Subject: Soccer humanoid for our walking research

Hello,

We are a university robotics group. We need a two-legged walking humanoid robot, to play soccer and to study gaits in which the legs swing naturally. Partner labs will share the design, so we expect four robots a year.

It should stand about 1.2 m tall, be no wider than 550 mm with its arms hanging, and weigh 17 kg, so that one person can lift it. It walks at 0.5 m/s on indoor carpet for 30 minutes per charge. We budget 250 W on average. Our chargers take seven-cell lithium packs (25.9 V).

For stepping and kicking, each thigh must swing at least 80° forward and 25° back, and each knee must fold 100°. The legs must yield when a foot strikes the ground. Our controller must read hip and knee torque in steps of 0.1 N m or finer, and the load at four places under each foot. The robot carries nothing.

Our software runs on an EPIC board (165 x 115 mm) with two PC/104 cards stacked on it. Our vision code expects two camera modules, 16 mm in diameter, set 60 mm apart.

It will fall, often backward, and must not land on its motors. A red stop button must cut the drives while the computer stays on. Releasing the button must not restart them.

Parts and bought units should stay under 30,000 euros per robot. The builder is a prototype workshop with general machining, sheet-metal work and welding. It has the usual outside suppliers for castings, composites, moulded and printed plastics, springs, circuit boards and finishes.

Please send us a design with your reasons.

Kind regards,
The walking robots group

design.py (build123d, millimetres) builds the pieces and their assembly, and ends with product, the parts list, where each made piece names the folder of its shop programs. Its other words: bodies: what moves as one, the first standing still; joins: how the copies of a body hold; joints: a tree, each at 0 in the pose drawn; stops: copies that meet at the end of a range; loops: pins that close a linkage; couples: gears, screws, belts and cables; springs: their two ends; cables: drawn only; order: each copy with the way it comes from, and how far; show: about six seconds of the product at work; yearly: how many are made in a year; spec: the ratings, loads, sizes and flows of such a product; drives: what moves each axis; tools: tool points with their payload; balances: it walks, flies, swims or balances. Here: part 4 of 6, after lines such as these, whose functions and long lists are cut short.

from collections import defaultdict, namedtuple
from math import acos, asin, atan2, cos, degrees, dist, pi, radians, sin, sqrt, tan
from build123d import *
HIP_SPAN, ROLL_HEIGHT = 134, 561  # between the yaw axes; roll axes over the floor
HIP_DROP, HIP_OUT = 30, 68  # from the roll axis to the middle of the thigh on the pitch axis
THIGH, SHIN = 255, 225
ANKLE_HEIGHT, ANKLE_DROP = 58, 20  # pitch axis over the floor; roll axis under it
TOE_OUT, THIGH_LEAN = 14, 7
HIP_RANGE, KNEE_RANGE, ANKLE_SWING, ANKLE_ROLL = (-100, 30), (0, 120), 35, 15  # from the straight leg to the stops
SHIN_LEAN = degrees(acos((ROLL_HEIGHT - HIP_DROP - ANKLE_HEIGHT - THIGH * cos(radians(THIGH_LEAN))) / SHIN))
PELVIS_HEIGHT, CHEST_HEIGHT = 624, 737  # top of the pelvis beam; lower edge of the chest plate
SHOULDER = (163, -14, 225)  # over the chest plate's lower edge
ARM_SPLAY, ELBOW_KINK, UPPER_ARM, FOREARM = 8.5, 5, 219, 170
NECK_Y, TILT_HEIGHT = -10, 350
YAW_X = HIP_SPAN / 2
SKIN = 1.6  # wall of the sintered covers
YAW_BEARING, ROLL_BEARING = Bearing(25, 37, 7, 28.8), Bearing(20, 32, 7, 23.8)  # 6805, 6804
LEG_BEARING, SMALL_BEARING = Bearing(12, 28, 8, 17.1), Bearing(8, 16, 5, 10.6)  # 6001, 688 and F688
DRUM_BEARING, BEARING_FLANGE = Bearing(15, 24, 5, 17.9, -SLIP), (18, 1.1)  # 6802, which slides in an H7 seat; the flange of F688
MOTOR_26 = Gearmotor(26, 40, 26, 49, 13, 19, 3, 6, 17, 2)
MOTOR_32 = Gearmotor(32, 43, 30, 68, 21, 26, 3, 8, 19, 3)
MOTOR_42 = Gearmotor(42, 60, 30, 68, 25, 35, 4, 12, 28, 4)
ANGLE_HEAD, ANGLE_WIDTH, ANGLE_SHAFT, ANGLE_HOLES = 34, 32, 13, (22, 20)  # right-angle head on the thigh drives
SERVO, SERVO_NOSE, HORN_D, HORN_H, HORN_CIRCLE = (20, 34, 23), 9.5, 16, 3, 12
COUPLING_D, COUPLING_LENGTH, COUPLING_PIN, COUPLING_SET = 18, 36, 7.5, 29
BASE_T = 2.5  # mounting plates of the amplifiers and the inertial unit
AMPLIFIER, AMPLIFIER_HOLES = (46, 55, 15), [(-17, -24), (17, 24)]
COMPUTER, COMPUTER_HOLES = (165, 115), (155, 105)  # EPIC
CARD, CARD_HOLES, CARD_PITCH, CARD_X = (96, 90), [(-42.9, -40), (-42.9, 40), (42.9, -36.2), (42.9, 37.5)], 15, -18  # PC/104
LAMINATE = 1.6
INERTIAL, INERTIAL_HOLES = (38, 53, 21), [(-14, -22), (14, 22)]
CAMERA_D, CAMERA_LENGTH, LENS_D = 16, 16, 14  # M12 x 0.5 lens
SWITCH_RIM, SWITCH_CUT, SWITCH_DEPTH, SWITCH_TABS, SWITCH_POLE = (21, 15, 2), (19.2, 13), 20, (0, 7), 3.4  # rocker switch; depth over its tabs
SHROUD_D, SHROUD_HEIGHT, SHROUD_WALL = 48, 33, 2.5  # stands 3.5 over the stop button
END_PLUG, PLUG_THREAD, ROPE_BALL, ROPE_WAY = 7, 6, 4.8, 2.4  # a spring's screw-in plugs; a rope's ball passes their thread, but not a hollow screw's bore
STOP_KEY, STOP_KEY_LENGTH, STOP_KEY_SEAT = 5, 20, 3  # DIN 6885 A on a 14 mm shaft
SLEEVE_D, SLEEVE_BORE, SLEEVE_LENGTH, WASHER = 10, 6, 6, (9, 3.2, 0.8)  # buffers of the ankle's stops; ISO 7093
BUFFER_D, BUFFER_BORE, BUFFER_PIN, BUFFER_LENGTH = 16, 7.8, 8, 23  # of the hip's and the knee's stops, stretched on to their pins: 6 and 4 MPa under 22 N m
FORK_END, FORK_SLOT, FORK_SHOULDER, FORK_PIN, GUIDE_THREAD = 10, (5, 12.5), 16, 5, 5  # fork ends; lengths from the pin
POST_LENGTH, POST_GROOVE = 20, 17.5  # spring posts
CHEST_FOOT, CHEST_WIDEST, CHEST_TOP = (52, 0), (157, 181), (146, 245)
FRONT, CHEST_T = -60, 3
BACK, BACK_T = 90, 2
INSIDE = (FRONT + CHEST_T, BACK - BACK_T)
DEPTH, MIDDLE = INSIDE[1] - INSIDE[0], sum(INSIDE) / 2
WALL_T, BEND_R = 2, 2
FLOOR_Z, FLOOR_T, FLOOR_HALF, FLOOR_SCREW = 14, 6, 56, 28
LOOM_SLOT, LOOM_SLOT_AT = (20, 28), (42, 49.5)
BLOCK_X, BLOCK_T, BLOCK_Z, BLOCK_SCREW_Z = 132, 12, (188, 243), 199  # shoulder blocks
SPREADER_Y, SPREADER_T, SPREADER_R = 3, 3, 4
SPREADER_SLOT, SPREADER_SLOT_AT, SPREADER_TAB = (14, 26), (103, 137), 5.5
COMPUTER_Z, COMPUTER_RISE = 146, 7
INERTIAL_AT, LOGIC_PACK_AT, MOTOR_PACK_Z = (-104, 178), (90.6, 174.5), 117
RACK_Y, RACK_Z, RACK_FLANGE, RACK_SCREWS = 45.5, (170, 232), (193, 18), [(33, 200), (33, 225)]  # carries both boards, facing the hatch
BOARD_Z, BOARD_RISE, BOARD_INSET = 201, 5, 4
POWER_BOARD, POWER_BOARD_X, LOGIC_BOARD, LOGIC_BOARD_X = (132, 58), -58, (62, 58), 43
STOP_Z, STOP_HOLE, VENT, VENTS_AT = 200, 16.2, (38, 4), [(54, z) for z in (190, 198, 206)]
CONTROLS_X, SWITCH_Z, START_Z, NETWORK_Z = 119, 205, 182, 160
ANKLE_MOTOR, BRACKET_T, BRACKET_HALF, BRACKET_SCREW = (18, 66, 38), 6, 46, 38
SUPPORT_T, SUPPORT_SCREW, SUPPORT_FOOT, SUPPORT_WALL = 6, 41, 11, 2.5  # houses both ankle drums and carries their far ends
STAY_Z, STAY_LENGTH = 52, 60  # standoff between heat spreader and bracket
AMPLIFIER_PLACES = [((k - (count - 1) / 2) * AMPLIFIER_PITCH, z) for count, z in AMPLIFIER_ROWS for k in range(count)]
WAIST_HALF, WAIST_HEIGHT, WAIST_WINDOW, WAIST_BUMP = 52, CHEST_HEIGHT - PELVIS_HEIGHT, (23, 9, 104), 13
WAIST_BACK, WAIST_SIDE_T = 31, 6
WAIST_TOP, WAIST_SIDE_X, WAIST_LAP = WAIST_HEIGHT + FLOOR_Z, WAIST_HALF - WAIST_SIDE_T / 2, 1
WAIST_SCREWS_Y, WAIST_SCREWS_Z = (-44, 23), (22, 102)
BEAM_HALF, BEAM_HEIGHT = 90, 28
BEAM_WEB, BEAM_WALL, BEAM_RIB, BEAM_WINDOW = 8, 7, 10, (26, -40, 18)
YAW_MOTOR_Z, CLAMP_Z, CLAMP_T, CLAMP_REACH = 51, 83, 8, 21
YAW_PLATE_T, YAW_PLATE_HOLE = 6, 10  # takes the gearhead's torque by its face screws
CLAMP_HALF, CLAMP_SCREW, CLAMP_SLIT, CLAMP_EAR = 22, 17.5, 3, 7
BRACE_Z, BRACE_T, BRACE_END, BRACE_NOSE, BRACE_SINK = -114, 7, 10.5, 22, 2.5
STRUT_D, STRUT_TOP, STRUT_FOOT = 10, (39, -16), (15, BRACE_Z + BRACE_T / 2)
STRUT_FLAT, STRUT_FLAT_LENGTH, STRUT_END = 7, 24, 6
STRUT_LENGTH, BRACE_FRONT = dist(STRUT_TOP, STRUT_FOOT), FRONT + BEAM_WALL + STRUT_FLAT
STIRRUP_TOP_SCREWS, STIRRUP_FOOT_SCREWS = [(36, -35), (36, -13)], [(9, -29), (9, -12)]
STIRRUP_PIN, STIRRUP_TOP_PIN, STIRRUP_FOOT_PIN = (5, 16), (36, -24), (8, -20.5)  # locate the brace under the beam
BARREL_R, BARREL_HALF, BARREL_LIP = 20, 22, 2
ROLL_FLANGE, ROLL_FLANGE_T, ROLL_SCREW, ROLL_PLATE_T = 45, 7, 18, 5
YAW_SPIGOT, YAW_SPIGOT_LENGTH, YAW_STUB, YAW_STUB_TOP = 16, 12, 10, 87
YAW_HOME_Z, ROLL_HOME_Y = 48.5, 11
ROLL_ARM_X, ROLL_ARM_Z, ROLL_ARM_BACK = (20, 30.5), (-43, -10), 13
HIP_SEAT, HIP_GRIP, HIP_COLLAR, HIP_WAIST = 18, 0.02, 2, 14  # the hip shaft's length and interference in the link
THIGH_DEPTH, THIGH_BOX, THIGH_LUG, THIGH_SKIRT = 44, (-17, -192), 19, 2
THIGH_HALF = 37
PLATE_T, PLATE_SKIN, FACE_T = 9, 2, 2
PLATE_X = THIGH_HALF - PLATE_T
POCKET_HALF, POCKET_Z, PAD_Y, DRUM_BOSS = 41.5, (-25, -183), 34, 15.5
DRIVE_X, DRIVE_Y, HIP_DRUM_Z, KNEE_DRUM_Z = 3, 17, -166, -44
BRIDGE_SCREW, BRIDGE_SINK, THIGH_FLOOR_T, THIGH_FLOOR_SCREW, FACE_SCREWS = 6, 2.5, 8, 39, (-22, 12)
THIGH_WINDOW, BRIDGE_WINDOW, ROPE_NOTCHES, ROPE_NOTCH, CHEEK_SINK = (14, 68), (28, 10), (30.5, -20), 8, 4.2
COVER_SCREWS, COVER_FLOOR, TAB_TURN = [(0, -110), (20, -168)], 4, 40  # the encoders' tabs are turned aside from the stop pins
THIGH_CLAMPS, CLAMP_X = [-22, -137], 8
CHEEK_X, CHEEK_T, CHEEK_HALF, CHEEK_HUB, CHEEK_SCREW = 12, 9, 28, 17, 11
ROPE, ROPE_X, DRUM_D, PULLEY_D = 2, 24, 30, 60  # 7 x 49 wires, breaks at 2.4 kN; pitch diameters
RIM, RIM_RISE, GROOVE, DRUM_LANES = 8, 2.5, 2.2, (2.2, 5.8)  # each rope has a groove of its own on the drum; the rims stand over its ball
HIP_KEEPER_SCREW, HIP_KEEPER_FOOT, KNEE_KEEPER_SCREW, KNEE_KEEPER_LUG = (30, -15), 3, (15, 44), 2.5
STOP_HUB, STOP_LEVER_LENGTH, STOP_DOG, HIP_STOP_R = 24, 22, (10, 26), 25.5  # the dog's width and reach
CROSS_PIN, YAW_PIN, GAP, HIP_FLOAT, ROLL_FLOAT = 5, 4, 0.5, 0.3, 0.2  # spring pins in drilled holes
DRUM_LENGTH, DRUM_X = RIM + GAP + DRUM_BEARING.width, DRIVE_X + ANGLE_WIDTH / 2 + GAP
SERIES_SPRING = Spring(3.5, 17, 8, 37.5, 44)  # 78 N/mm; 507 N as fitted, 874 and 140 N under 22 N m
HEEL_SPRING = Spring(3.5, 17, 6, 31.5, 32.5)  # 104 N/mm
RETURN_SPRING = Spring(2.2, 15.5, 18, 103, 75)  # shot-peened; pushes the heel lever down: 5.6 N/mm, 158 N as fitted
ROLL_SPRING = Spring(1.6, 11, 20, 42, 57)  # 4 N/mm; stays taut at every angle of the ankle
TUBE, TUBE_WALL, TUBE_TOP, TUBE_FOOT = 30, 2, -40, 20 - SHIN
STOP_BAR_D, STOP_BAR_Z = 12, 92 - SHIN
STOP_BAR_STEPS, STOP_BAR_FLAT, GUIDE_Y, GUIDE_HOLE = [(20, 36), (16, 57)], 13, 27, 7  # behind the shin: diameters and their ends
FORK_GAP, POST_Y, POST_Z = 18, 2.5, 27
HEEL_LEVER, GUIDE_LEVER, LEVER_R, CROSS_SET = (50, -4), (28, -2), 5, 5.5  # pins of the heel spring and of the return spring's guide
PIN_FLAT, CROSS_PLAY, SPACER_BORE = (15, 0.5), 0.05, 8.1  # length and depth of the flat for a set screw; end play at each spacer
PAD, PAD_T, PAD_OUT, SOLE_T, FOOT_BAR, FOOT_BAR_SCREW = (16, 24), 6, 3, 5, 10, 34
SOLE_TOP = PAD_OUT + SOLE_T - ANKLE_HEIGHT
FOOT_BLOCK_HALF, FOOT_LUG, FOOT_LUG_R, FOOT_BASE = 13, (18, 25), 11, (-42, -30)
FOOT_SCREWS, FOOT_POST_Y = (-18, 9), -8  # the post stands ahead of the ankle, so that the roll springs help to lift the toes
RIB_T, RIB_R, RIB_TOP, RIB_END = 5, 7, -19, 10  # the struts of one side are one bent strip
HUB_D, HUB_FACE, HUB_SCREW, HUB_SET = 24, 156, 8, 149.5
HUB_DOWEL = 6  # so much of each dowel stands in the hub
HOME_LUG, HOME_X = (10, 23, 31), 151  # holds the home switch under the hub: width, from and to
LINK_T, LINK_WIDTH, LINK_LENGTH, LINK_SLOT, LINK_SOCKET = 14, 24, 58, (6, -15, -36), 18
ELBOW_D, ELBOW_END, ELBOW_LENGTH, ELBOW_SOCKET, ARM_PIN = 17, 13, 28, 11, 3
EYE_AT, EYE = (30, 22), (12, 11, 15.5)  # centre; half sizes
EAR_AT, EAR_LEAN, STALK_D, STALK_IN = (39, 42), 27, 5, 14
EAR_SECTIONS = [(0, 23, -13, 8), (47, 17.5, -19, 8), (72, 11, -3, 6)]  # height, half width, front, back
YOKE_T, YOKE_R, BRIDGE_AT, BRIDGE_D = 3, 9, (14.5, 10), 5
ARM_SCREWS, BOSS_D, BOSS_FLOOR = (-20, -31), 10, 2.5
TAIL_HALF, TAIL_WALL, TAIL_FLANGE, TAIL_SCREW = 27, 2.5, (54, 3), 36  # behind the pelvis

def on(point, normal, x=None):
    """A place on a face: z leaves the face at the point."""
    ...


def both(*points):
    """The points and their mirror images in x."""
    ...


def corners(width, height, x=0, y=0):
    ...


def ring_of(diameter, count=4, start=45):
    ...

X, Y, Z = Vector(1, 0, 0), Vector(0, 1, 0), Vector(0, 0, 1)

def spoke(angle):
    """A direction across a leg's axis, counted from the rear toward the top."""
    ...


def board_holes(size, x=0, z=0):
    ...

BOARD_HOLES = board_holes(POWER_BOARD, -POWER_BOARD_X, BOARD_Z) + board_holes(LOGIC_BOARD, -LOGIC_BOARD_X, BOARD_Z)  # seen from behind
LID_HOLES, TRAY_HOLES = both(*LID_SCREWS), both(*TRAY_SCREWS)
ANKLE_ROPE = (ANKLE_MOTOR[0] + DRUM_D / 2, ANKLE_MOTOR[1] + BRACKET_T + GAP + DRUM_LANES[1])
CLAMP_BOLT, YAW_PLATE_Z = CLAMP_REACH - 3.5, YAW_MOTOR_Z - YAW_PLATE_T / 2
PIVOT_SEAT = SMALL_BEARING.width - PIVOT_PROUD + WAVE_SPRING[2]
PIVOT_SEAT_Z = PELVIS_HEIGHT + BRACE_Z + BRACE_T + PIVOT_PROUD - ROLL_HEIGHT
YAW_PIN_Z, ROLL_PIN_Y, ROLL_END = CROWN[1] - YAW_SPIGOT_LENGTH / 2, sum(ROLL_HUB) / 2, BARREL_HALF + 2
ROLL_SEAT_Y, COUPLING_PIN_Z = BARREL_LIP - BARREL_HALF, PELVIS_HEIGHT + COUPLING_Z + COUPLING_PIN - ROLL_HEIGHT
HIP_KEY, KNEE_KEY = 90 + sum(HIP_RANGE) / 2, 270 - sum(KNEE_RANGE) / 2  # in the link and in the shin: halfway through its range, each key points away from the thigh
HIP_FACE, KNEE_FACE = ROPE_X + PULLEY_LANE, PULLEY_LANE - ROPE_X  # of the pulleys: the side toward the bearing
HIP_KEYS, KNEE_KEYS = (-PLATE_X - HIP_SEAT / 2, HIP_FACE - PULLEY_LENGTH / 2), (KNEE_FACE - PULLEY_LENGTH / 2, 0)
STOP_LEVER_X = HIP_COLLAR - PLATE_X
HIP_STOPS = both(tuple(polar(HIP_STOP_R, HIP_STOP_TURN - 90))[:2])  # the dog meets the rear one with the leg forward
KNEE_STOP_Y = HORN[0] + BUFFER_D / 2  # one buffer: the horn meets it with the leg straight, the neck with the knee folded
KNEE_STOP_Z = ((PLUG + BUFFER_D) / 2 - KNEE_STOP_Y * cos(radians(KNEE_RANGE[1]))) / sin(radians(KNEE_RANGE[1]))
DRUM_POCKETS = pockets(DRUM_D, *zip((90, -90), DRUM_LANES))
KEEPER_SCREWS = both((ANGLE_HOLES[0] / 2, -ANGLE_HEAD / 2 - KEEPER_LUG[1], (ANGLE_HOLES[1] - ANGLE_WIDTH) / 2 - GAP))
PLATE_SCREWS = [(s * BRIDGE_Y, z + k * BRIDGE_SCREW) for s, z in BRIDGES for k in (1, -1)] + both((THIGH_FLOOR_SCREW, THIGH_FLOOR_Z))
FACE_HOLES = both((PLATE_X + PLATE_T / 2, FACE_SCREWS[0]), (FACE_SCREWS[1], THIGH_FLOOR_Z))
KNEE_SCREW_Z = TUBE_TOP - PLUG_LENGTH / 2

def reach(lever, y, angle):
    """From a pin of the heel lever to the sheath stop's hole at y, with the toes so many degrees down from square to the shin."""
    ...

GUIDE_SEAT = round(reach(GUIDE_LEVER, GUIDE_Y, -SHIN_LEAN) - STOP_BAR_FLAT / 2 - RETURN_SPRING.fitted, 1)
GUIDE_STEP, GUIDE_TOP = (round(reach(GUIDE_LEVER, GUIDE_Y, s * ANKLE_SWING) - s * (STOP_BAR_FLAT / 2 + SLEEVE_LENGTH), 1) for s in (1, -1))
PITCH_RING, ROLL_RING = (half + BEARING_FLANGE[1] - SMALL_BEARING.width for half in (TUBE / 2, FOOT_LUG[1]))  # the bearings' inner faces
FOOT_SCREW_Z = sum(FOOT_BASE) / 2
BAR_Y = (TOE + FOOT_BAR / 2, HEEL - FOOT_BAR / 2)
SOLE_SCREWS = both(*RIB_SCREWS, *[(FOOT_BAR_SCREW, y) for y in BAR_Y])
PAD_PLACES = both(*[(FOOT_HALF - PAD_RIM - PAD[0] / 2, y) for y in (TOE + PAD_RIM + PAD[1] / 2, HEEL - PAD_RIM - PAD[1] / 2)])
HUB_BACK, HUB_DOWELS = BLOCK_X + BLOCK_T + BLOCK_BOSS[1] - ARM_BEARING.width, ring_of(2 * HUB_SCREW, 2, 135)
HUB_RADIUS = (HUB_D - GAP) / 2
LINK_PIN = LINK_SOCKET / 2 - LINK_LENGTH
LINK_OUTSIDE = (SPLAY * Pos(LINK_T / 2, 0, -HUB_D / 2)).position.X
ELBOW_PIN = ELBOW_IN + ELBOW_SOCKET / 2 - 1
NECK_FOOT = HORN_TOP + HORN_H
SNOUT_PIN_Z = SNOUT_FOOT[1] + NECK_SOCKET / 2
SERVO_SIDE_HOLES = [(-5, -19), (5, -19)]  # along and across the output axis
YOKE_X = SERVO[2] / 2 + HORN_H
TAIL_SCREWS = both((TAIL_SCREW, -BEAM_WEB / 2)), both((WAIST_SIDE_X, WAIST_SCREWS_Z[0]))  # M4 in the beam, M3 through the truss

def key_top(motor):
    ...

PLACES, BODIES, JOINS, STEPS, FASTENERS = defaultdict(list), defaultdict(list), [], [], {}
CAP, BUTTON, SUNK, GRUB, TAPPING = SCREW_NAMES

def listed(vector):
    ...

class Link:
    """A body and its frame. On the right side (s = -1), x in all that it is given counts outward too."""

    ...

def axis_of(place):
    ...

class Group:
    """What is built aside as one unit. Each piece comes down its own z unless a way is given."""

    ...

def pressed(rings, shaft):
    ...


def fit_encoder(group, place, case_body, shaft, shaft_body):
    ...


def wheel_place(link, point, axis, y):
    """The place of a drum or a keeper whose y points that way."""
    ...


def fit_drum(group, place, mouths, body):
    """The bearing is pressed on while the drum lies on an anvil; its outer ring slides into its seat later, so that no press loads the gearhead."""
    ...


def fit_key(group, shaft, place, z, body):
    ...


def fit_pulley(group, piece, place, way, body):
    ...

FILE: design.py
def fit_hip_buffer(group, face, into):
    """A dowel that stands out of the plate's face, with a buffer on it; gives the buffer."""
    pin = group.dowel(BUFFER_PIN, PLATE_T + BUFFER_LENGTH, face * Pos(0, 0, (BUFFER_LENGTH - PLATE_T) / 2), into)
    return group.put("Stop buffer", face, travel=BUFFER_LENGTH + 2, press=pin)


def stops(joint, low, high):
    """The pairs of copies that meet at the two ends of a joint's range."""
    STOPS.extend({"joint": joint, "at": at, "between": pair} for at, pair in zip(range_of(joint), (low, high)))


def range_of(joint):
    return next(j["range"] for j in JOINTS if j["name"] == joint)


def rope_run(drum, pulley, hand):
    """The two ends (y, z) of a rope's straight run, on the pulley and on the drum; hand 1 is the rear run."""
    angle = atan2(drum[1] - pulley[1], drum[0] - pulley[0]) + hand * (1 if drum[1] < pulley[1] else -1) * acos((PULLEY_D - DRUM_D) / 2 / dist(drum, pulley))
    return [(y + d / 2 * cos(angle), z + d / 2 * sin(angle)) for (y, z), d in ((pulley, PULLEY_D), (drum, DRUM_D))]


BODIES["torso"] = []
PELVIS, TORSO = Link("torso", Pos(0, 0, PELVIS_HEIGHT)), Link("torso", Pos(0, 0, CHEST_HEIGHT))
SIDES = {"left": 1, "right": -1}
Leg = namedtuple("Leg", "block link thigh shin cross foot")
JOINTS, STOPS, LOOPS, DRIVES, COUPLES, SPRINGS, TOOLS, CABLES = [], [], [], [], [], [], [], []


def hinge(name, parent, child, at, axis, limits=None, **words):
    JOINTS.append({"name": name, "type": "hinge", "on": parent, "moves": child, "at": listed(at), "axis": listed(axis), **({"range": listed(limits)} if limits else {}), **words})


def bead(body, parent, place, limits):
    """What a taut rope carries along the place's z; it has no guide and no stop of its own."""
    JOINTS.append({"name": body, "type": "slide", "on": parent, "moves": body, "at": listed(place.position), "axis": listed(axis_of(place)), "range": listed(limits), "slack": True})


def drive(joint, by, rated, peak, speed):
    DRIVES.append({"joint": joint, "by": by, "rated": rated, "peak": peak, "speed": speed, "brake": False})


def leg_of(side):
    s = SIDES[side]
    block = Link(f"{side} hip block", Pos(s * YAW_X, 0, ROLL_HEIGHT) * Rot(0, 0, s * TOE_OUT), s)
    link = block.next(f"{side} roll link")
    thigh = link.next(f"{side} thigh", (HIP_OUT, 0, -HIP_DROP), Rot(-THIGH_LEAN, 0, 0))
    shin = thigh.next(f"{side} shin", (0, 0, -THIGH), Rot(THIGH_LEAN + SHIN_LEAN, 0, 0))
    cross = shin.next(f"{side} ankle cross", (0, 0, -SHIN), Rot(-SHIN_LEAN, 0, 0))
    foot = cross.next(f"{side} foot")
    pitch, knee = s * thigh.way(X), THIGH_LEAN + SHIN_LEAN
    hinge(f"{side} hip yaw", "torso", block.body, block.point(), s * Z, (-30 - TOE_OUT, 30 - TOE_OUT))
    hinge(f"{side} hip roll", block.body, link.body, link.point(), -s * link.way(Y), (-15, 30))
    hinge(f"{side} hip pitch", link.body, thigh.body, thigh.point(), pitch, [THIGH_LEAN + end for end in HIP_RANGE])
    hinge(f"{side} knee", thigh.body, shin.body, shin.point(), pitch, [end - knee for end in KNEE_RANGE])
    hinge(f"{side} ankle pitch", shin.body, cross.body, cross.point(), pitch, (SHIN_LEAN - ANKLE_SWING, SHIN_LEAN + ANKLE_SWING))
    hinge(f"{side} ankle roll", cross.body, foot.body, foot.point((0, 0, -ANKLE_DROP)), -s * foot.way(Y), (-ANKLE_ROLL, ANKLE_ROLL), lifted=True)
    return Leg(block, link, thigh, shin, cross, foot)


LEGS = {side: leg_of(side) for side in SIDES}
ELASTIC = (9, 22, 335)  # 85 mN m x 79 x 2 x 0.67; the gearhead's 12 N m x 2 x 0.92; 8800 rpm / 158
# 103:1 and 3.2 by the rope, less the springs' share and a third for the sheath: it is lined with PTFE (friction 0.08), and its bow turns 230 degrees standing and 275 at push-off.
SHEATHED = (8, 21, 160)  # toes down only: the springs lift them, with 3 to 7 N m
ANKLE_WRAP = 135  # of the rope on its drum as drawn; 60 to 285 degrees over the swing
POST_SPAN = TUBE / 2 + POST_GROOVE


def fit_ankle_pin(group, piece, place, half, rings, along, body):
    """Its flat lies on the place's x, and the set screw so far along it."""
    pin = group.put(piece, place, -axis_of(place), 70, body, press=rings)
    group.screws(GRUB, 3, 4, [place * on((SMALL_BEARING.bore / 2 - PIN_FLAT[1] + 4, 0, along), X)], body)
    group.put("Circlip 8", place * Pos(0, 0, half + BEARING_FLANGE[1]), travel=15, body=body)
    return pin


def build_foot(side):
    cross, foot = LEGS[side].cross, LEGS[side].foot.sided(1)
    centre, whole = Group(f"{side} foot centre", foot.body), Group(f"{side} foot", foot.body)
    block = centre.put("Foot block", foot.at())
    rings = [centre.bearing("F688", foot.at((0, k * ROLL_RING, -ANKLE_DROP), k * Y), block, cross.body) for k in (1, -1)]
    for k in (1, -1):
        centre.put("Ankle roll spacer", foot.at((0, k * ROLL_RING, -ANKLE_DROP), -k * Y), travel=8, body=cross.body)
    lever = centre.put("Ankle cross", cross.sided(1).at(), travel=60, body=cross.body)
    fit_ankle_pin(centre, "Ankle roll pin", foot.at((0, 0, -ANKLE_DROP), Y, X), FOOT_LUG[1], rings, 0, cross.body)
    buffers = []
    for k, piece in ((-1, "Right foot struts"), (1, "Left foot struts")):
        struts = centre.put(piece, foot.at(), foot.way(k * X), 60)
        buffers.append(centre.put("Roll buffer", foot.at((k * (FOOT_BLOCK_HALF + RIB_T / 2), 0, RIB_TOP)), travel=20, glue=struts))
        centre.screws(SUNK, 4, 14, [foot.at((k * (FOOT_BLOCK_HALF + RIB_T), y, FOOT_SCREW_Z), k * X) for y in FOOT_SCREWS])
        centre.put("Spring post", foot.at((k * (FOOT_BLOCK_HALF + RIB_T), FOOT_POST_Y, FOOT_SCREW_Z), k * X, Y), travel=15)
    frame = whole.put("Foot frame", foot.at((0, 0, SOLE_TOP)))
    for y in BAR_Y:
        whole.put("Foot bar", foot.at((0, y, SOLE_TOP + FOOT_BAR / 2)), travel=20)
    whole.add(centre, travel=60)
    whole.put("Foot amplifier", foot.at((0, 0, FOOT_BASE[0])), -Z, 20, glue=block)
    whole.screws(SUNK, 3, 10, [foot.at((*p, SOLE_TOP - SOLE_T), -Z) for p in SOLE_SCREWS])
    for x, y in PAD_PLACES:
        sensor = whole.put("Force sensor", foot.at((x, y, PAD_T - ANKLE_HEIGHT)), -Z, 20, glue=frame)
        whole.put("Foot pad", foot.at((x, y, -ANKLE_HEIGHT)), -Z, 20, glue=sensor)
    return whole, lever, buffers[::SIDES[side]]


def hook_spring(group, piece, spring, lower, upper, way):
    """Hooks a tension spring between two (link, point) anchors; it is drawn as a tube that ends short of them."""
    a, b = (link.point(p) for link, p in (lower, upper))
    start = a + (b - a).normalized() * ((b - a).length - spring.fitted) / 2
    name = group.put(piece, on(start, b - a), way, 30, upper[0].body)
    SPRINGS.append({"copy": name, "from": [lower[0].body, listed(start)], "to": [upper[0].body, listed(a + b - start)]})
    return name


HEEL_SPRINGS, BALL_Z = {}, FORK_SHOULDER + HEEL_SPRING.fitted - END_PLUG - sqrt(ROPE_BALL ** 2 - ROPE_WAY ** 2) / 2


def lever_link(side, name, lever, y):
    """A body that swings on a pin of the heel lever and points at the sheath stop's hole at y; and that hole."""
    cross, shin = LEGS[side].cross.sided(1), LEGS[side].shin
    pin, hole = cross.point((0, *lever)), shin.point((0, y, STOP_BAR_Z))
    return Link(f"{side} {name}", on(pin, hole - pin, cross.way(X))), hole


def fit_spring_guide(group, side, bar):
    """The guide goes up through the sheath stop, and its screw keeps the spring squeezed until the foot is pinned on."""
    link, hole = lever_link(side, "spring guide", GUIDE_LEVER, GUIDE_Y)
    hinge(link.body, LEGS[side].cross.body, link.body, link.point(), link.way(X))
    LOOPS.append({"between": [link.body, group.body], "at": listed(hole), "axis": listed(link.way(X)), "type": "slot", "along": listed(link.way(Z))})
    guide = Group(link.body, link.body)
    rod = guide.put("Spring guide", link.at())
    guide.put("Guide fork", link.at(), link.way(-Z), 15)
    lower = guide.put("Stop sleeve", link.at((0, 0, GUIDE_STEP)), travel=65, press=rod)
    spring = guide.put("Return spring", link.at((0, 0, GUIDE_SEAT)), travel=110)
    group.add(guide, link.way(-Z), 40)
    upper = group.put("Stop sleeve", link.at((0, 0, GUIDE_TOP - SLEEVE_LENGTH)), travel=12, body=link.body, press=rod)
    group.put("Large washer M3", link.at((0, 0, GUIDE_TOP)), travel=10, body=link.body)
    group.screws(BUTTON, 3, 8, [link.at((0, 0, GUIDE_TOP + WASHER[2]))], link.body)
    SPRINGS.append({"copy": spring, "from": [link.body, listed(link.point((0, 0, GUIDE_SEAT)))], "to": [group.body, listed(link.point((0, 0, GUIDE_SEAT + RETURN_SPRING.fitted)))]})
    stops(f"{side} ankle pitch", [upper, bar], [lower, bar])
    return link


def fit_heel_spring(group, side):
    """Pinned to the heel lever, it hangs on the ball at the end of the ankle's rope."""
    link, _ = lever_link(side, "heel spring", HEEL_LEVER, HEEL_LEVER[0])
    spring, ball = Group(link.body, link.body), link.next(f"{side} rope ball", (0, 0, BALL_Z))
    HEEL_SPRINGS[side] = link, ball
    spring.put("Heel spring", link.at((0, 0, FORK_SHOULDER)))
    spring.put("Heel fork", link.at(), link.way(-Z), 15)
    group.add(spring, link.way(Y), 40)
    drawn, *ends = (reach(HEEL_LEVER, HEEL_LEVER[0], angle) for angle in (-SHIN_LEAN, -ANKLE_SWING, ANKLE_SWING))
    bead(ball.body, group.body, ball.at(), (drawn - ends[0] - GAP, drawn - ends[1]))
    hinge(link.body, ball.body, link.body, ball.point(), ball.way(X), slack=True)
    LOOPS.append({"between": [link.body, LEGS[side].cross.body], "at": listed(link.point()), "axis": listed(link.way(X))})
    COUPLES.append({"follows": f"{side} ankle pitch drum", "drive": ball.body, "ratio": -1 / radians(DRUM_D / 2), "cable": True})
    return link


def reeve_ankle(robot, side):
    """The made-up rope hangs from the torso with its sheath, adjuster and anchor on it; it goes sideways through the sheath stop's slit."""
    link, ball = HEEL_SPRINGS[side]
    robot.put("Rope ball", ball.at(), travel=15, body=ball.body)
    robot.put("Rope anchor", link.at((0, 0, FORK_SHOULDER + HEEL_SPRING.fitted)), travel=10, body=link.body)
    robot.put("Sheath adjuster", LEGS[side].shin.at((0, HEEL_LEVER[0], STOP_BAR_Z + STOP_BAR_FLAT / 2)), travel=15, body=LEGS[side].shin.body)


def build_shin(side):
    leg = LEGS[side]
    shin, cross = leg.shin, leg.cross
    ankle = shin.next(shin.body, (0, 0, -SHIN))
    fork, whole = Group(f"{side} ankle fork", shin.body), Group(f"{side} shin", shin.body)
    cheeks = fork.put("Ankle fork", ankle.at())
    rings = [fork.bearing("F688", ankle.at((k * PITCH_RING, 0, 0), k * X), cheeks, cross.body) for k in (1, -1)]
    for k in (1, -1):
        fork.put("Ankle pitch spacer", ankle.at((k * PITCH_RING, 0, 0), -k * X), travel=8, body=cross.body)
    tube = whole.put(f"{side.title()} shin tube", shin.at())
    bar = whole.put("Sheath stop", shin.at((0, 0, STOP_BAR_Z), Y, Z), travel=40, press=tube)
    whole.add(fork, shin.way(-Z), 60)
    JOINS.append([cheeks, tube, "glue"])  # epoxy fills the play of both plugs
    for k in (1, -1):
        whole.put("Spring post", ankle.at((k * TUBE / 2, POST_Y, POST_Z), k * X, Y), travel=15)
    head = whole.put("Knee head", shin.at(), travel=30, glue=tube)
    whole.screws(BUTTON, 4, 10, [shin.at((k * TUBE / 2, 0, KNEE_SCREW_Z), k * X) for k in (1, -1)])
    guide = fit_spring_guide(whole, side, bar)
    foot, lever, buffers = build_foot(side)
    whole.add(foot, -Z, 60)
    stops(f"{side} ankle roll", *([buffer, cheeks] for buffer in buffers))
    pin = fit_ankle_pin(whole, "Ankle pitch pin", cross.at((0, 0, 0), X, -Y), TUBE / 2, rings, cross.s * CROSS_SET, cross.body)
    fit_encoder(whole, ankle.at((TUBE / 2, 0, 0), X, Z), shin.body, pin, cross.body)
    for link in (guide, fit_heel_spring(whole, side)):
        whole.dowel(FORK_PIN, FORK_END, link.at((0, 0, 0), X), lever, cross.body)
    for k in (1, -1):
        hook_spring(whole, "Roll spring", ROLL_SPRING, (leg.foot, (k * (POST_SPAN + RIB_T + FOOT_BLOCK_HALF - TUBE / 2), FOOT_POST_Y, FOOT_SCREW_Z)), (ankle, (k * POST_SPAN, POST_Y, POST_Z)), shin.way(k * X))
    return whole, head


RopeDrive = namedtuple("RopeDrive", "side drum pulley key nearest")  # in the thigh: the angle of the pulley's key, and how near a spring comes to the pulley
ROPE_DRIVES = {"hip pitch": RopeDrive(1, (-DRIVE_Y, HIP_DRUM_Z), (0, 0), HIP_KEY + THIGH_LEAN, 29.5),
               "knee": RopeDrive(-1, (DRIVE_Y, KNEE_DRUM_Z), (0, -THIGH), KNEE_KEY + THIGH_LEAN + SHIN_LEAN, 79.5)}
ROPE_RATE, SERIES = radians(PULLEY_D / 2), {}  # mm of rope for each degree of a joint


def rope_ends(joint, hand):
    """In the thigh, where a run leaves the pulley and where it meets its groove on the drum; the slanting run takes the inner one."""
    k, drum, pulley, *_ = ROPE_DRIVES[joint]
    return [Vector(k * x, *p) for x, p in zip((ROPE_X, DRUM_X + DRUM_LANES[hand != k]), rope_run(drum, pulley, hand))]


def drum_pocket(joint):
    """The angle of the inner groove's pocket: halfway through the joint's range, both ropes lie on half a turn."""
    k, drum, pulley, key, _ = ROPE_DRIVES[joint]
    return degrees(atan2(drum[1] - pulley[1], drum[0] - pulley[0])) - 90 + PULLEY_D / DRUM_D * (key - 180 + k * 90)


def build_thigh_drive(side, joint):
    thigh, name = LEGS[side].thigh, f"{side} {joint}"
    k, (y, z), *_ = ROPE_DRIVES[joint]
    group, body = Group(f"{name} drive", thigh.body), f"{name} drum"
    drum, bridge = wheel_place(thigh, (k * DRUM_X, y, z), k * X, spoke(drum_pocket(joint))), thigh.at((0, -k * PAD_Y, z), -k * Y, k * X)
    motor = [group.copy("Thigh gearmotor", thigh.at((k * (DRUM_X - GAP), y, z), k * X, k * Z)), group.copy("Thigh gearmotor output", drum * Pos(0, 0, -GAP), body)]
    group.step(motor, Z, 30)
    fit_drum(group, drum, DRUM_POCKETS, body)
    keeper = wheel_place(thigh, (k * DRUM_X, y, z), k * X, -k * Y)
    group.put("Drum keeper", keeper, travel=30)
    group.steps[-1]["path"] = [listed(thigh.way(k * Y) * (RIM_RISE + DRUM_D / 2 - ANGLE_HEAD / 2 + 0.1)), listed(axis_of(keeper) * 30)]  # its lug passes the drum's rim
    group.screws(BUTTON, 4, 10, [keeper * on(p, -Y) for p in KEEPER_SCREWS])
    group.put("Drive bridge", bridge, travel=30)
    group.screws(BUTTON, 4, 14, [bridge * Pos(*p, THIGH_DEPTH - PAD_Y - BRIDGE_SINK) for p in corners(*ANGLE_HOLES[::-1], DRIVE_X)])
    hinge(body, thigh.body, body, drum.position, thigh.s * thigh.way(X))
    drive(name, motor, *ELASTIC)
    return group


def lay_springs(group, side, joint):
    """A series spring hangs between two ropes, and travels with them as the joint turns. The ropes come made up, with their balls and hollow screws."""
    thigh, name = LEGS[side].thigh, f"{side} {joint}"
    for hand in (1, -1):
        body, limits = f"{name} {'rear' if hand > 0 else 'front'} spring", sorted(hand * ROPE_RATE * limit for limit in range_of(name))
        a, b = (thigh.point(p) for p in rope_ends(joint, hand))
        place, whole = on(a, b - a, thigh.way(X).cross(b - a)) * Pos(0, 0, ROPE_DRIVES[joint].nearest - limits[0]), Group(body, body)
        SERIES[name, hand] = Link(body, place)
        whole.put("Series spring", place)
        whole.put("Rope anchor", place * Pos(0, 0, SERIES_SPRING.fitted), travel=15)
        for piece in ("Rope adjuster", "Lock nut"):
            whole.put(piece, place * Rot(180, 0, 0), travel=15)
        group.add(whole, thigh.way(X), 60)
        bead(body, thigh.body, place, limits)
        COUPLES.append({"follows": body, "drive": name, "ratio": hand * ROPE_RATE, "cable": True})  # without the springs' stretch
        if hand > 0:
            COUPLES.append({"follows": f"{name} drum", "drive": body, "ratio": -ROPE_DRIVES[joint].side / radians(DRUM_D / 2), "cable": True})


def build_knee(side):
    """Stacked on the knee shaft from its head outward; the floor is screwed on last."""
    thigh, shin = LEGS[side].thigh, LEGS[side].shin
    whole, axle = Group(f"{side} knee", thigh.body), shin.at((0, 0, 0), X, spoke(KNEE_KEY))
    cheeks = {k: Group(f"{side} knee cheek {k}", thigh.body) for k in (1, -1)}
    faces = {k: thigh.at((k * (CHEEK_X + CHEEK_T), 0, -THIGH), k * X, Z) for k in cheeks}
    seats = {k: cheeks[k].put("Knee cheek", faces[k] * Pos(0, 0, -CHEEK_T)) for k in cheeks}
    shaft = whole.put("Knee shaft", axle, body=shin.body)
    pressed([cheeks[k].bearing("6001", thigh.at((k * (CHEEK_X + LEG_BEARING.width), 0, -THIGH), -k * X), seats[k], shin.body) for k in cheeks], shaft)
    fit_key(whole, shaft, axle, KNEE_KEYS[0], shin.body)
    fit_pulley(whole, "Knee pulley", shin.at((KNEE_FACE, 0, 0), -X, spoke(KNEE_KEY)), shin.way(X), shin.body)
    whole.add(cheeks[-1], shin.way(X), 70)
    fit_key(whole, shaft, axle, KNEE_KEYS[1], shin.body)
    lower, head = build_shin(side)
    whole.add(lower, shin.way(X), 60)
    whole.screws(GRUB, 4, 6, [axle * on((-LEG_BEARING.bore / 2 - 6, 0, 0), -X)], shin.body)
    whole.add(cheeks[1], shin.way(X), 30)
    middle = thigh.at((0, KNEE_STOP_Y, KNEE_STOP_Z - THIGH), X, Y)
    buffer = whole.put("Stop buffer", middle * Pos(0, 0, -BUFFER_LENGTH / 2), thigh.way(Y), 30)
    whole.spring_pin(BUFFER_PIN, 40, middle, [*seats.values(), buffer])
    stops(f"{side} knee", *2 * [[buffer, head]])
    fit_encoder(whole, faces[1] * Rot(0, 0, TAB_TURN), thigh.body, shaft, shin.body)
    whole.put("Thigh floor", thigh.at((0, 0, THIGH_BOX[1])), travel=30)
    whole.screws(BUTTON, 4, 12, [thigh.at((*p, THIGH_BOX[1] + THIGH_FLOOR_T - CHEEK_SINK)) for p in corners(2 * CHEEK_X + CHEEK_T, 2 * CHEEK_SCREW)])
    return whole

def build_leg(side):
    """Built on its roll link, from the inner plate outward. The ropes are laid on their wheels as these go in, shut in by the keepers, and tensioned before the faces go on."""
    leg = LEGS[side]
    thigh, hip, s = leg.thigh, leg.link.next(leg.link.body, (HIP_OUT, 0, -HIP_DROP)), SIDES[side]
    whole, axle, out = Group(f"{side} leg", thigh.body), hip.at((0, 0, 0), X, spoke(HIP_KEY)), thigh.way(X)
    link = whole.put(f"{side.title()} roll link", leg.link.at(), body=hip.body)
    plates, seats, hip_rings = {}, {}, {}
    for k, name, bearing in ((1, "6001", LEG_BEARING), (-1, "6804", ROLL_BEARING)):
        plates[k] = Group(f"{side} thigh plate {k}", thigh.body)
        seats[k] = plates[k].put(f"{side.title()} {'outer' if k > 0 else 'inner'} thigh plate", thigh.at((k * PLATE_X, 0, 0)))
        hip_rings[k] = plates[k].bearing(name, thigh.at((k * (PLATE_X + bearing.width), 0, 0), -k * X), seats[k], hip.body)
    buffers = [fit_hip_buffer(plates[-1], thigh.at((-PLATE_X, *p), X), seats[-1]) for p in HIP_STOPS]
    whole.add(plates[-1], out, 30)
    pressed([hip_rings[-1]], link)
    keyed = Group(f"{side} hip shaft", hip.body)
    shaft = keyed.put("Hip shaft", axle)
    for z in HIP_KEYS:
        fit_key(keyed, shaft, axle, z, hip.body)
    middle = axle * Pos(0, 0, STOP_LEVER_X + STOP_LEVER_LENGTH / 2)
    keyed.put("Key 5x5x20", middle * on((HIP_WAIST / 2 - STOP_KEY_SEAT, 0, 0), X, Z), travel=10, press=shaft)
    lever = keyed.put("Hip stop lever", axle * Pos(0, 0, STOP_LEVER_X), travel=75)
    keyed.screws(GRUB, 4, 5, [middle * on((0, HIP_WAIST / 2 + 5, 0), Y)])
    stops(f"{side} hip pitch", *([buffer, lever] for buffer in buffers))
    whole.add(keyed, out, 30)
    pressed([link, hip_rings[1]], shaft)
    whole.screws(GRUB, 4, 6, [leg.link.at((sum(ROLL_ARM_X) / 2, (LEG_BEARING.bore + HIP_GRIP) / 2 + 6, -HIP_DROP), Y)], hip.body)
    whole.add(build_knee(side), out, 80)
    lay_springs(whole, side, "knee")
    keeper = wheel_place(thigh, (-CHEEK_X - CHEEK_T, 0, -THIGH), -X, Z)
    whole.put("Knee rope keeper", keeper, travel=30)
    whole.screws(BUTTON, 3, 8, [keeper * Pos(*p, KNEE_KEEPER_LUG) for p in both(KNEE_KEEPER_SCREW)])
    for joint in ("knee", "hip pitch"):
        whole.add(build_thigh_drive(side, joint), out, 80)
    fit_pulley(whole, "Joint pulley", hip.at((HIP_FACE, 0, 0), -X, spoke(HIP_KEY)), out, hip.body)
    lay_springs(whole, side, "hip pitch")
    whole.add(plates[1], out, 30)
    for k in (1, -1):
        whole.screws(SUNK, 4, 16, [thigh.at((k * THIGH_HALF, *p), k * X) for p in PLATE_SCREWS])
    whole.put("Hip rope keeper", wheel_place(thigh, (PLATE_X, 0, 0), -X, Z), thigh.way(Z), 55)
    whole.screws(BUTTON, 3, 8, [thigh.at((PLATE_X + PLATE_T / 2, y, z + HIP_KEEPER_FOOT)) for y, z in both(HIP_KEEPER_SCREW)])
    fit_encoder(whole, thigh.at((THIGH_HALF, 0, 0), X, spoke(TAB_TURN - 90)), thigh.body, shaft, hip.body)
    for k in (-1, 1):
        face = thigh.at((0, k * (THIGH_DEPTH + FACE_T), 0), k * Y, -k * s * X)
        sheet = whole.put("Thigh face", face, travel=20)
        whole.screws(BUTTON, 3, 6, [face * Pos(p) for p in FACE_HOLES])
    for z in THIGH_CLAMPS:
        whole.put("Loom clamp", thigh.at((CLAMP_X, THIGH_DEPTH + FACE_T, z), Y, X), travel=15, glue=sheet)
    return whole, link


ROLL_SHAFTS = {}


def build_hip(side):
    block, link = LEGS[side].block, LEGS[side].link
    motor, whole = Group(f"{side} roll drive", block.body), Group(f"{side} hip", block.body)
    face = block.at((0, BARREL_HALF + ROLL_PLATE_T, 0), -Y, Z)
    by = motor.unit(["Roll gearmotor", "Roll gearmotor output"], face, [None, link.body])
    motor.put("Roll motor plate", face * Pos(0, 0, ROLL_PLATE_T), travel=40)
    motor.screws(SUNK, 4, 10, [face * Pos(*p, ROLL_PLATE_T) for p in ring_of(MOTOR_42.circle)])
    drive(f"{side} hip roll", by, 15, 22, 185)  # 85 mN m x 285 x 0.64; the gearhead's peak; 8800 rpm / 285
    housing = whole.put("Hip block", block.at())
    rings = [whole.bearing("6804", block.at((0, ROLL_SEAT_Y, 0), Y), housing, link.body, 50)]
    whole.put("Roll spacer", block.at((0, ROLL_SEAT_Y + ROLL_BEARING.width, 0), Y, -Z), travel=50)
    rings.append(whole.bearing("6804", block.at((0, BARREL_HALF - ROLL_BEARING.width, 0), Y), housing, link.body))
    ROLL_SHAFTS[side] = whole.put("Roll shaft", link.at((0, 0, 0), Y, Z), travel=70, body=link.body, press=rings)
    whole.add(motor, block.way(Y), 40)
    whole.screws(CAP, 4, 12, [block.at((x, BARREL_HALF + ROLL_PLATE_T, z), Y) for x, z in corners(2 * ROLL_SCREW, 2 * ROLL_SCREW)])
    upright = whole.put("Yaw shaft", block.at(), travel=20)
    whole.spring_pin(CROSS_PIN, 24, block.at((0, 0, YAW_PIN_Z), -X, Y), [housing, upright])
    whole.home_switch(block.at((0, ROLL_HOME_Y, 0), -Z), ROLL_BEARING.bore / 2, housing)
    pivot = whole.put("Yaw pivot", block.at(), -Z, 20, press=housing)
    outer, inner = whole.unit(["Bearing 688 outer ring", "Bearing 688 inner ring"], block.at((0, 0, PIVOT_SEAT_Z), -Z), ["torso", None], travel=20)
    pressed([inner], pivot)
    return whole, upright, outer


def build_pelvis():
    brace, whole, couplings = Group("lower brace", "torso"), Group("pelvis", "torso"), {}
    beam, lower = whole.put("Pelvis beam", PELVIS.at()), brace.put("Lower brace", PELVIS.at((0, 0, BRACE_Z)))
    stirrup = whole.put("Pelvis stirrup", PELVIS.at(), -Z, 30)
    for p in both((*STIRRUP_TOP_PIN, -STIRRUP_PIN[1] / 2)):
        whole.spring_pin(*STIRRUP_PIN, PELVIS.at(p), [beam, stirrup])
    whole.screws(CAP, 4, 16, [PELVIS.at((*p, 0)) for p in both(*STIRRUP_TOP_SCREWS)])
    for side, s in SIDES.items():
        pelvis = PELVIS.sided(s)
        plate, body = Group(f"{side} waist side", "torso"), LEGS[side].block.body
        plate.put("Waist side", PELVIS.at((s * WAIST_SIDE_X, 0, 0), X, Y))
        clamp = plate.put("Yaw motor clamp", pelvis.at((YAW_X, 0, CLAMP_Z), s * Z, X), s * X, 30)
        plate.put("Yaw motor plate", pelvis.at((YAW_X, 0, YAW_MOTOR_Z), Z, X), s * X, 30)
        plate.screws(CAP, 4, 12, [pelvis.at((WAIST_HALF - WAIST_SIDE_T, y, z), -X) for y in (CLAMP_SCREW, -CLAMP_SCREW) for z in (CLAMP_Z, YAW_PLATE_Z)])
        face = pelvis.at((YAW_X, 0, YAW_MOTOR_Z), -Z, X)
        by = [plate.copy("Yaw gearmotor", face), plate.copy("Yaw gearmotor output", face * Rot(0, 0, -s * TOE_OUT), body)]
        plate.step(by, Z, 90)
        plate.screws(SUNK, 3, 10, [face * Pos(*p, YAW_PLATE_T) for p in ring_of(MOTOR_26.circle)])
        plate.screws(CAP, 3, 14, [pelvis.at((YAW_X + CLAMP_BOLT, CLAMP_EAR, CLAMP_Z), Y)])
        JOINS.append([clamp, by[0], "clamp"])
        drive(f"{side} hip yaw", by, 6, 8, 195)  # the gearhead's ratings; 10700 rpm / 326
        foot = LEGS[side].block.at((0, 0, COUPLING_PIN_Z - COUPLING_PIN), Z, X)
        couplings[side] = plate.put("Yaw coupling", foot, -Z, 30, body)
        plate.screws(GRUB, 4, 5, [foot * on((key_top(MOTOR_26) + 5, 0, COUPLING_SET), X)], body)
        whole.add(plate, Z, 30)
        whole.screws(CAP, 4, 16, [pelvis.at((WAIST_SIDE_X, y, -BEAM_WEB), -Z) for y in WAIST_SCREWS_Y])
        YAW_RINGS[side] = whole.bearing("6805", pelvis.at((YAW_X, 0, YAW_BEARING.width - BEAM_HEIGHT), -Z), beam, body)
        brace.put("Wave spring", pelvis.at((YAW_X, 0, BRACE_Z + BRACE_T - PIVOT_SEAT)), travel=10)
    for side, s in SIDES.items():
        block = LEGS[side].block
        hip, upright, ring = build_hip(side)
        JOINS.append([ring, lower, "glue"])
        whole.add(hip, -Z, 90)
        pressed([YAW_RINGS[side]], upright)
        whole.spring_pin(YAW_PIN, COUPLING_D, block.at((0, 0, COUPLING_PIN_Z), X, Y), [couplings[side], upright], block.body)
        whole.home_switch(PELVIS.at((s * YAW_X, 0, ROLL_HEIGHT + YAW_HOME_Z - PELVIS_HEIGHT), Y), YAW_SPIGOT / 2, beam)
    top, foot = (Vector(x, BRACE_FRONT - STRUT_FLAT / 2, z) for x, z in (STRUT_TOP, STRUT_FOOT))
    for pelvis in (PELVIS.sided(1), PELVIS.sided(-1)):
        whole.put("Pelvis strut", pelvis.at(top, -Y, foot - top), pelvis.way(foot - top), 120)
    whole.screws(BUTTON, 4, 14, [PELVIS.at(p, -Y) for p in both((top.X, FRONT, top.Z))])
    whole.add(brace, -Z, 30)
    for p in both((*STIRRUP_FOOT_PIN, BRACE_Z + STIRRUP_PIN[1] / 2)):
        whole.spring_pin(*STIRRUP_PIN, PELVIS.at(p, -Z), [lower, stirrup])
    whole.screws(BUTTON, 4, 12, [PELVIS.at((*p, BRACE_Z + BRACE_SINK), -Z) for p in both(*STIRRUP_FOOT_SCREWS)])
    whole.screws(BUTTON, 4, 14, [PELVIS.at(p, -Y) for p in both((foot.X, BRACE_FRONT - STRUT_FLAT, foot.Z))])
    whole.put("Waist front", PELVIS.at((0, FRONT, 0), -Y, X), travel=20)
    whole.screws(SUNK, 3, 8, [PELVIS.at((x, FRONT, z), -Y) for x, z in both(*[(WAIST_SIDE_X, z) for z in WAIST_SCREWS_Z])])
    whole.put("Waist truss", PELVIS.at((0, WAIST_BACK + CHEST_T, 0), Y, -X), travel=20)
    whole.screws(BUTTON, 3, 8, [PELVIS.at(p, Y) for p in both((WAIST_SIDE_X, WAIST_BACK + CHEST_T, WAIST_SCREWS_Z[1]))])
    whole.put("Tail guard", PELVIS.at(), Y, 30)
    for size, places in zip((4, 3), TAIL_SCREWS):
        whole.screws(BUTTON, size, 10 if size == 4 else 12, [PELVIS.at((x, WAIST_BACK + CHEST_T + TAIL_FLANGE[1], z), Y) for x, z in places])
    return whole


YAW_RINGS = {}


def build_torso_floor():
    bracket, whole = Group("ankle drives", "torso"), Group("torso floor", "torso")
    x, y, z = ANKLE_MOTOR
    drums = {side: wheel_place(TORSO.sided(s), (x, y + BRACKET_T + GAP, z), Y, -X.rotate(Axis.Y, -ANKLE_WRAP)) for side, s in SIDES.items()}
    bracket.put("Ankle motor bracket", TORSO.at((0, y, FLOOR_Z + FLOOR_T), Y, -X))
    bracket.put("Stay", TORSO.at((0, y, STAY_Z), -Y, X), Z, 30)
    bracket.screws(SUNK, 4, 12, [TORSO.at((0, y + BRACKET_T, STAY_Z), Y)])
    for side, s in SIDES.items():
        name = f"{side} ankle pitch"
        face, body = TORSO.sided(s).at((x, y, z), Y, X), f"{name} drum"
        by = [bracket.copy("Ankle gearmotor", face), bracket.copy("Ankle gearmotor output", drums[side] * Pos(0, 0, -BRACKET_T - GAP), body)]
        bracket.step(by, -Y, 40)
        bracket.screws(SUNK, 3, 10, [face * Pos(*p, BRACKET_T) for p in ring_of(MOTOR_32.circle)])
        hinge(body, "torso", body, face.position, s * Y)
        drive(name, by, *SHEATHED)
    for side, drum in drums.items():
        fit_drum(bracket, drum, DRUM_POCKETS[1:], f"{side} ankle pitch drum")
    bracket.put("Drum support", TORSO.at((0, y + BRACKET_T, z), Y, -X), travel=20)
    bracket.screws(CAP, 4, 14, [TORSO.at(p, -Y) for p in both((SUPPORT_SCREW, y, z))])
    whole.put("Torso floor", TORSO.at((0, 0, FLOOR_Z)))
    for p in both((*LOOM_SLOT_AT, FLOOR_Z + FLOOR_T)):
        whole.put("Floor grommet", TORSO.at(p), travel=15)
    whole.add(bracket, Z, 30)
    whole.screws(CAP, 4, 12, [TORSO.at(p, -Z) for p in both((BRACKET_SCREW, y + BRACKET_T / 2, FLOOR_Z))])
    for p in both((*ANKLE_ROPE, FLOOR_Z)):
        whole.put("Sheath adjuster", TORSO.at(p, -Z), travel=15)
    return whole


SPREADER = TORSO.at((0, SPREADER_Y, 0), -Y, X)
COMPUTER_PLACE = SPREADER * Pos(0, COMPUTER_Z, COMPUTER_RISE)


def build_electronics():
    whole = Group("electronics", "torso")
    spreader = whole.put("Heat spreader", SPREADER)
    for p in corners(*COMPUTER_HOLES, 0, COMPUTER_Z):
        whole.put("Long clinch standoff", SPREADER * Pos(*p, -SPREADER_T), Y, 20, press=spreader)
    for p in both(SPREADER_SLOT_AT):
        whole.put("Oval grommet", SPREADER * Pos(p), travel=15)
    places = [TORSO.at((x, SPREADER_Y + SPREADER_T, z), Y, -X) for x, z in AMPLIFIER_PLACES]
    whole.step([whole.copy("Amplifier", place) for place in places], Y, 30)
    whole.screws(CAP, 3, 5, [place * Pos(*p, BASE_T) for place in places for p in AMPLIFIER_HOLES])
    whole.put("Inertial unit", SPREADER * Pos(INERTIAL_AT), travel=30)
    whole.screws(CAP, 3, 5, [SPREADER * Pos(INERTIAL_AT) * Pos(*p, BASE_T) for p in INERTIAL_HOLES])
    whole.put("Computer", COMPUTER_PLACE, travel=30)
    whole.screws(CAP, 3, 6, [COMPUTER_PLACE * Pos(*p, LAMINATE) for p in corners(*COMPUTER_HOLES)])
    deck = COMPUTER_PLACE * Pos(CARD_X, 0, LAMINATE)
    for _ in range(2):
        whole.step([whole.copy("Card standoff", deck * Pos(p)) for p in CARD_HOLES], -Y, 20)
        whole.put("Logic card", deck * Pos(0, 0, CARD_PITCH), travel=20)
        deck *= Pos(0, 0, CARD_PITCH + LAMINATE)
    whole.screws(CAP, 3, 6, [deck * Pos(p) for p in CARD_HOLES])
    return whole


def build_shoulder(side):
    s = SIDES[side]
    torso, whole, body = TORSO.sided(s), Group(f"{side} shoulder", "torso"), f"{side} arm"
    face = torso.at((BLOCK_X, *SHOULDER[1:]), X, -Z)
    block = whole.put(f"{side.title()} shoulder block", torso.at((BLOCK_X, *SHOULDER[1:]), X, s * Y))
    by = whole.unit(["Shoulder gearmotor", "Shoulder gearmotor output"], face, [None, body], -s * X, 40)
    whole.screws(BUTTON, 3, 8, [face * Pos(*p, HUB_BACK - BLOCK_X - 2) for p in ring_of(MOTOR_32.circle)])
    seat = face * Pos(0, 0, HUB_BACK - BLOCK_X)
    hub = whole.put("Shoulder hub", seat, travel=30, body=body, press=whole.bearing("3804", seat, block, body))
    for p in HUB_DOWELS:
        whole.dowel(ARM_PIN, 2 * HUB_DOWEL, seat * Pos(*p, HUB_FACE - HUB_BACK), hub, body)
    whole.screws(GRUB, 3, 6, [seat * on((-MOTOR_32.shaft / 2 - 6, 0, HUB_SET - HUB_BACK), -X)], body)
    whole.home_switch(torso.at((HOME_X, *SHOULDER[1:]), -Z), HUB_RADIUS, block)
    hinge(f"{side} shoulder", "torso", body, face.position, X, (-120, 60))
    drive(f"{side} shoulder", by, 8, 12, 330)  # the gearhead's ratings; 8800 rpm / 159
    return whole


def fit_arm(robot, side):
    s = SIDES[side]
    shoulder = TORSO.sided(s).next(f"{side} arm", SHOULDER)
    upper = shoulder.next(shoulder.body, turn=Rot(0, -s * ARM_SPLAY, 0))
    fore = upper.next(upper.body, (0, 0, -UPPER_ARM), Rot(0, -s * ELBOW_KINK, 0))
    arm = Group(shoulder.body, shoulder.body)
    link = arm.put("Shoulder link", shoulder.at((0, 0, 0), Z, X))
    tube = arm.put("Upper arm", upper.at(), upper.way(-Z), 30)
    arm.dowel(ARM_PIN, LINK_T, upper.at((0, 0, LINK_PIN), X), [link, tube])
    knuckle = arm.put("Elbow knuckle", upper.at((0, 0, -UPPER_ARM), Z, X), upper.way(-Z), 30)
    arm.dowel(ARM_PIN, 16, upper.at((0, 0, ELBOW_PIN - UPPER_ARM), Y), [knuckle, tube])
    lower = arm.put("Forearm", fore.at(), fore.way(-Z), 30)
    arm.dowel(ARM_PIN, 16, fore.at((0, 0, -ELBOW_PIN), Y), [knuckle, lower])
    tip = arm.put("Arm tip", fore.at((0, 0, -FOREARM)), fore.way(-Z), 20, glue=lower)
    robot.add(arm, s * X, 30)
    robot.screws(BUTTON, 4, 20, [shoulder.at((LINK_OUTSIDE, y, 0), X) for y in (HUB_SCREW, -HUB_SCREW)], arm.body)
    robot.put(f"{side.title()} arm cover", upper.at(), upper.way(X), 50, arm.body)
    robot.screws(BUTTON, 3, 6, [upper.at((LINK_T / 2 + BOSS_FLOOR, 0, z), X) for z in ARM_SCREWS], arm.body, 20)
    TOOLS.append({"on": tip, "at": listed(fore.point((0, 0, -FOREARM))), "payload_kg": 0})  # carries nothing: the arm swings for balance, and pushes with 30 N at most


NECK = TORSO.next("neck", (0, NECK_Y, TILT_HEIGHT))
HEAD = NECK.next("head")
PAN_SERVO = TORSO.at((0, NECK_Y, CHEST_TOP[1] - WALL_T))
SERVO_RATING = (0.4, 1, 420)


def build_head():
    eyes, whole = Group("eyes", "head"), Group("head", "neck")
    by = eyes.unit(["Neck servo case", "Neck servo horns"], NECK.at((SERVO[2] / 2, 0, 0), X, Y), ["neck", None])
    bar = eyes.put("Camera bar", HEAD.at(), travel=40)
    eyes.screws(CAP, 2, 4, [HEAD.at((s * (YOKE_X + YOKE_T - 1.6), y, 0), s * X) for s in (1, -1) for y in (HORN_CIRCLE / 2, -HORN_CIRCLE / 2)])
    for s in (1, -1):
        head = HEAD.sided(s)
        eyes.put("Camera", head.at((EYE_AT[0], 2 - CAMERA_LENGTH / 2, EYE_AT[1]), -Y), Y, 30, glue=bar)
        ear = head.at((EAR_AT[0], 0, EAR_AT[1])) * Rot(0, s * EAR_LEAN, 0)
        eyes.put("Ear", ear, travel=30)
        eyes.screws(TAPPING, 2.2, 9.5, [ear * on((0, EAR_SECTIONS[0][3] - 2, STALK_IN / 2), Y)])
    foot = NECK.at((0, 0, NECK_FOOT - TILT_HEIGHT))
    post = whole.put("Neck post", foot)
    whole.put("Snout", NECK.at(), travel=30, glue=post)
    whole.dowel(2, 16, NECK.at((0, SERVO[0] / 2 + SKIN - 8, SNOUT_PIN_Z), Y), post)
    whole.add(eyes, Z, 50)
    whole.screws(CAP, 2, 6, [NECK.at((x, SERVO[0] / 2 + SKIN, z), Y) for x, z in SERVO_SIDE_HOLES])
    hinge("neck tilt", "neck", "head", HEAD.point(), X, (-20, 60))
    drive("neck tilt", by, *SERVO_RATING)
    return whole, post


BACK_PLATE = TORSO.at((0, BACK, 0), Y, -X)
BACK_INSIDE = TORSO.at((0, INSIDE[1], 0), -Y, X)
RACK = TORSO.at((0, RACK_Y, 0), Y, -X)
BOARD_PLACES = {"Power board": (POWER_BOARD, RACK * Pos(-POWER_BOARD_X, BOARD_Z, BOARD_RISE)), "Logic supply board": (LOGIC_BOARD, RACK * Pos(-LOGIC_BOARD_X, BOARD_Z, BOARD_RISE))}
PACK_PLACES = {"Motor pack": BACK_INSIDE * Pos(0, MOTOR_PACK_Z), "Logic pack": BACK_INSIDE * Pos(LOGIC_PACK_AT) * Rot(0, 0, 90)}


def build_rack():
    whole = Group("board rack", "torso")
    rack = whole.put("Board rack", RACK)
    for p in BOARD_HOLES:
        whole.put("Short clinch standoff", RACK * Pos(*p, -SPREADER_T), -Y, 20, press=rack)
    for piece, (size, place) in BOARD_PLACES.items():
        whole.put(piece, place, travel=20)
        whole.screws(CAP, 3, 6, [place * Pos(*p, LAMINATE) for p in board_holes(size)])
    return whole


def build_back():
    """Only the controls' wires go to it, and their loops let it stand 100 off while they are plugged in."""
    whole = Group("back", "torso")
    plate = whole.put("Back plate", BACK_PLATE)
    whole.clinch_nuts([BACK_INSIDE * Pos(p) for p in LID_HOLES], plate)
    whole.put("Motor pack tray", BACK_INSIDE, travel=60)
    whole.screws(TAPPING, 2.9, 9.5, [BACK_PLATE * Pos(p) for p in TRAY_HOLES])
    switch, network, start = (TORSO.at((CONTROLS_X, BACK, z), Y, Z) for z in (SWITCH_Z, NETWORK_Z, START_Z))
    inside = on((0, 0, -BACK_T), -Z)
    JOINS.append([whole.unit(["Main switch housing", "Main switch rocker"], switch, [None, "main switch"], travel=30)[0], plate, "snap"])
    hinge("main switch", "torso", "main switch", (switch * Pos(0, 0, SWITCH_RIM[2] / 2)).position, Plane(switch).y_dir, (0, 20))
    whole.put("Network socket", network, travel=20)
    whole.put("Socket nut", network * inside, travel=15)
    stop = BACK_PLATE * Pos(0, STOP_Z)
    whole.put("Stop shroud", stop, travel=20)
    for name, place, rise, stroke in (("Stop button", stop, SHROUD_WALL, 4), ("Start button", start, 0, 1.5)):
        whole.unit([f"{name} body", f"{name} head"], place * Pos(0, 0, rise), [None, name.lower()], travel=70)
        whole.put(f"{name} nut", place * inside, travel=40)
        JOINTS.append({"name": name.lower(), "type": "slide", "on": "torso", "moves": name.lower(), "at": listed(place.position), "axis": listed(-Y), "range": [0, stroke]})
    return whole


FLANGE_IN = DEPTH / 2 - WALL_T
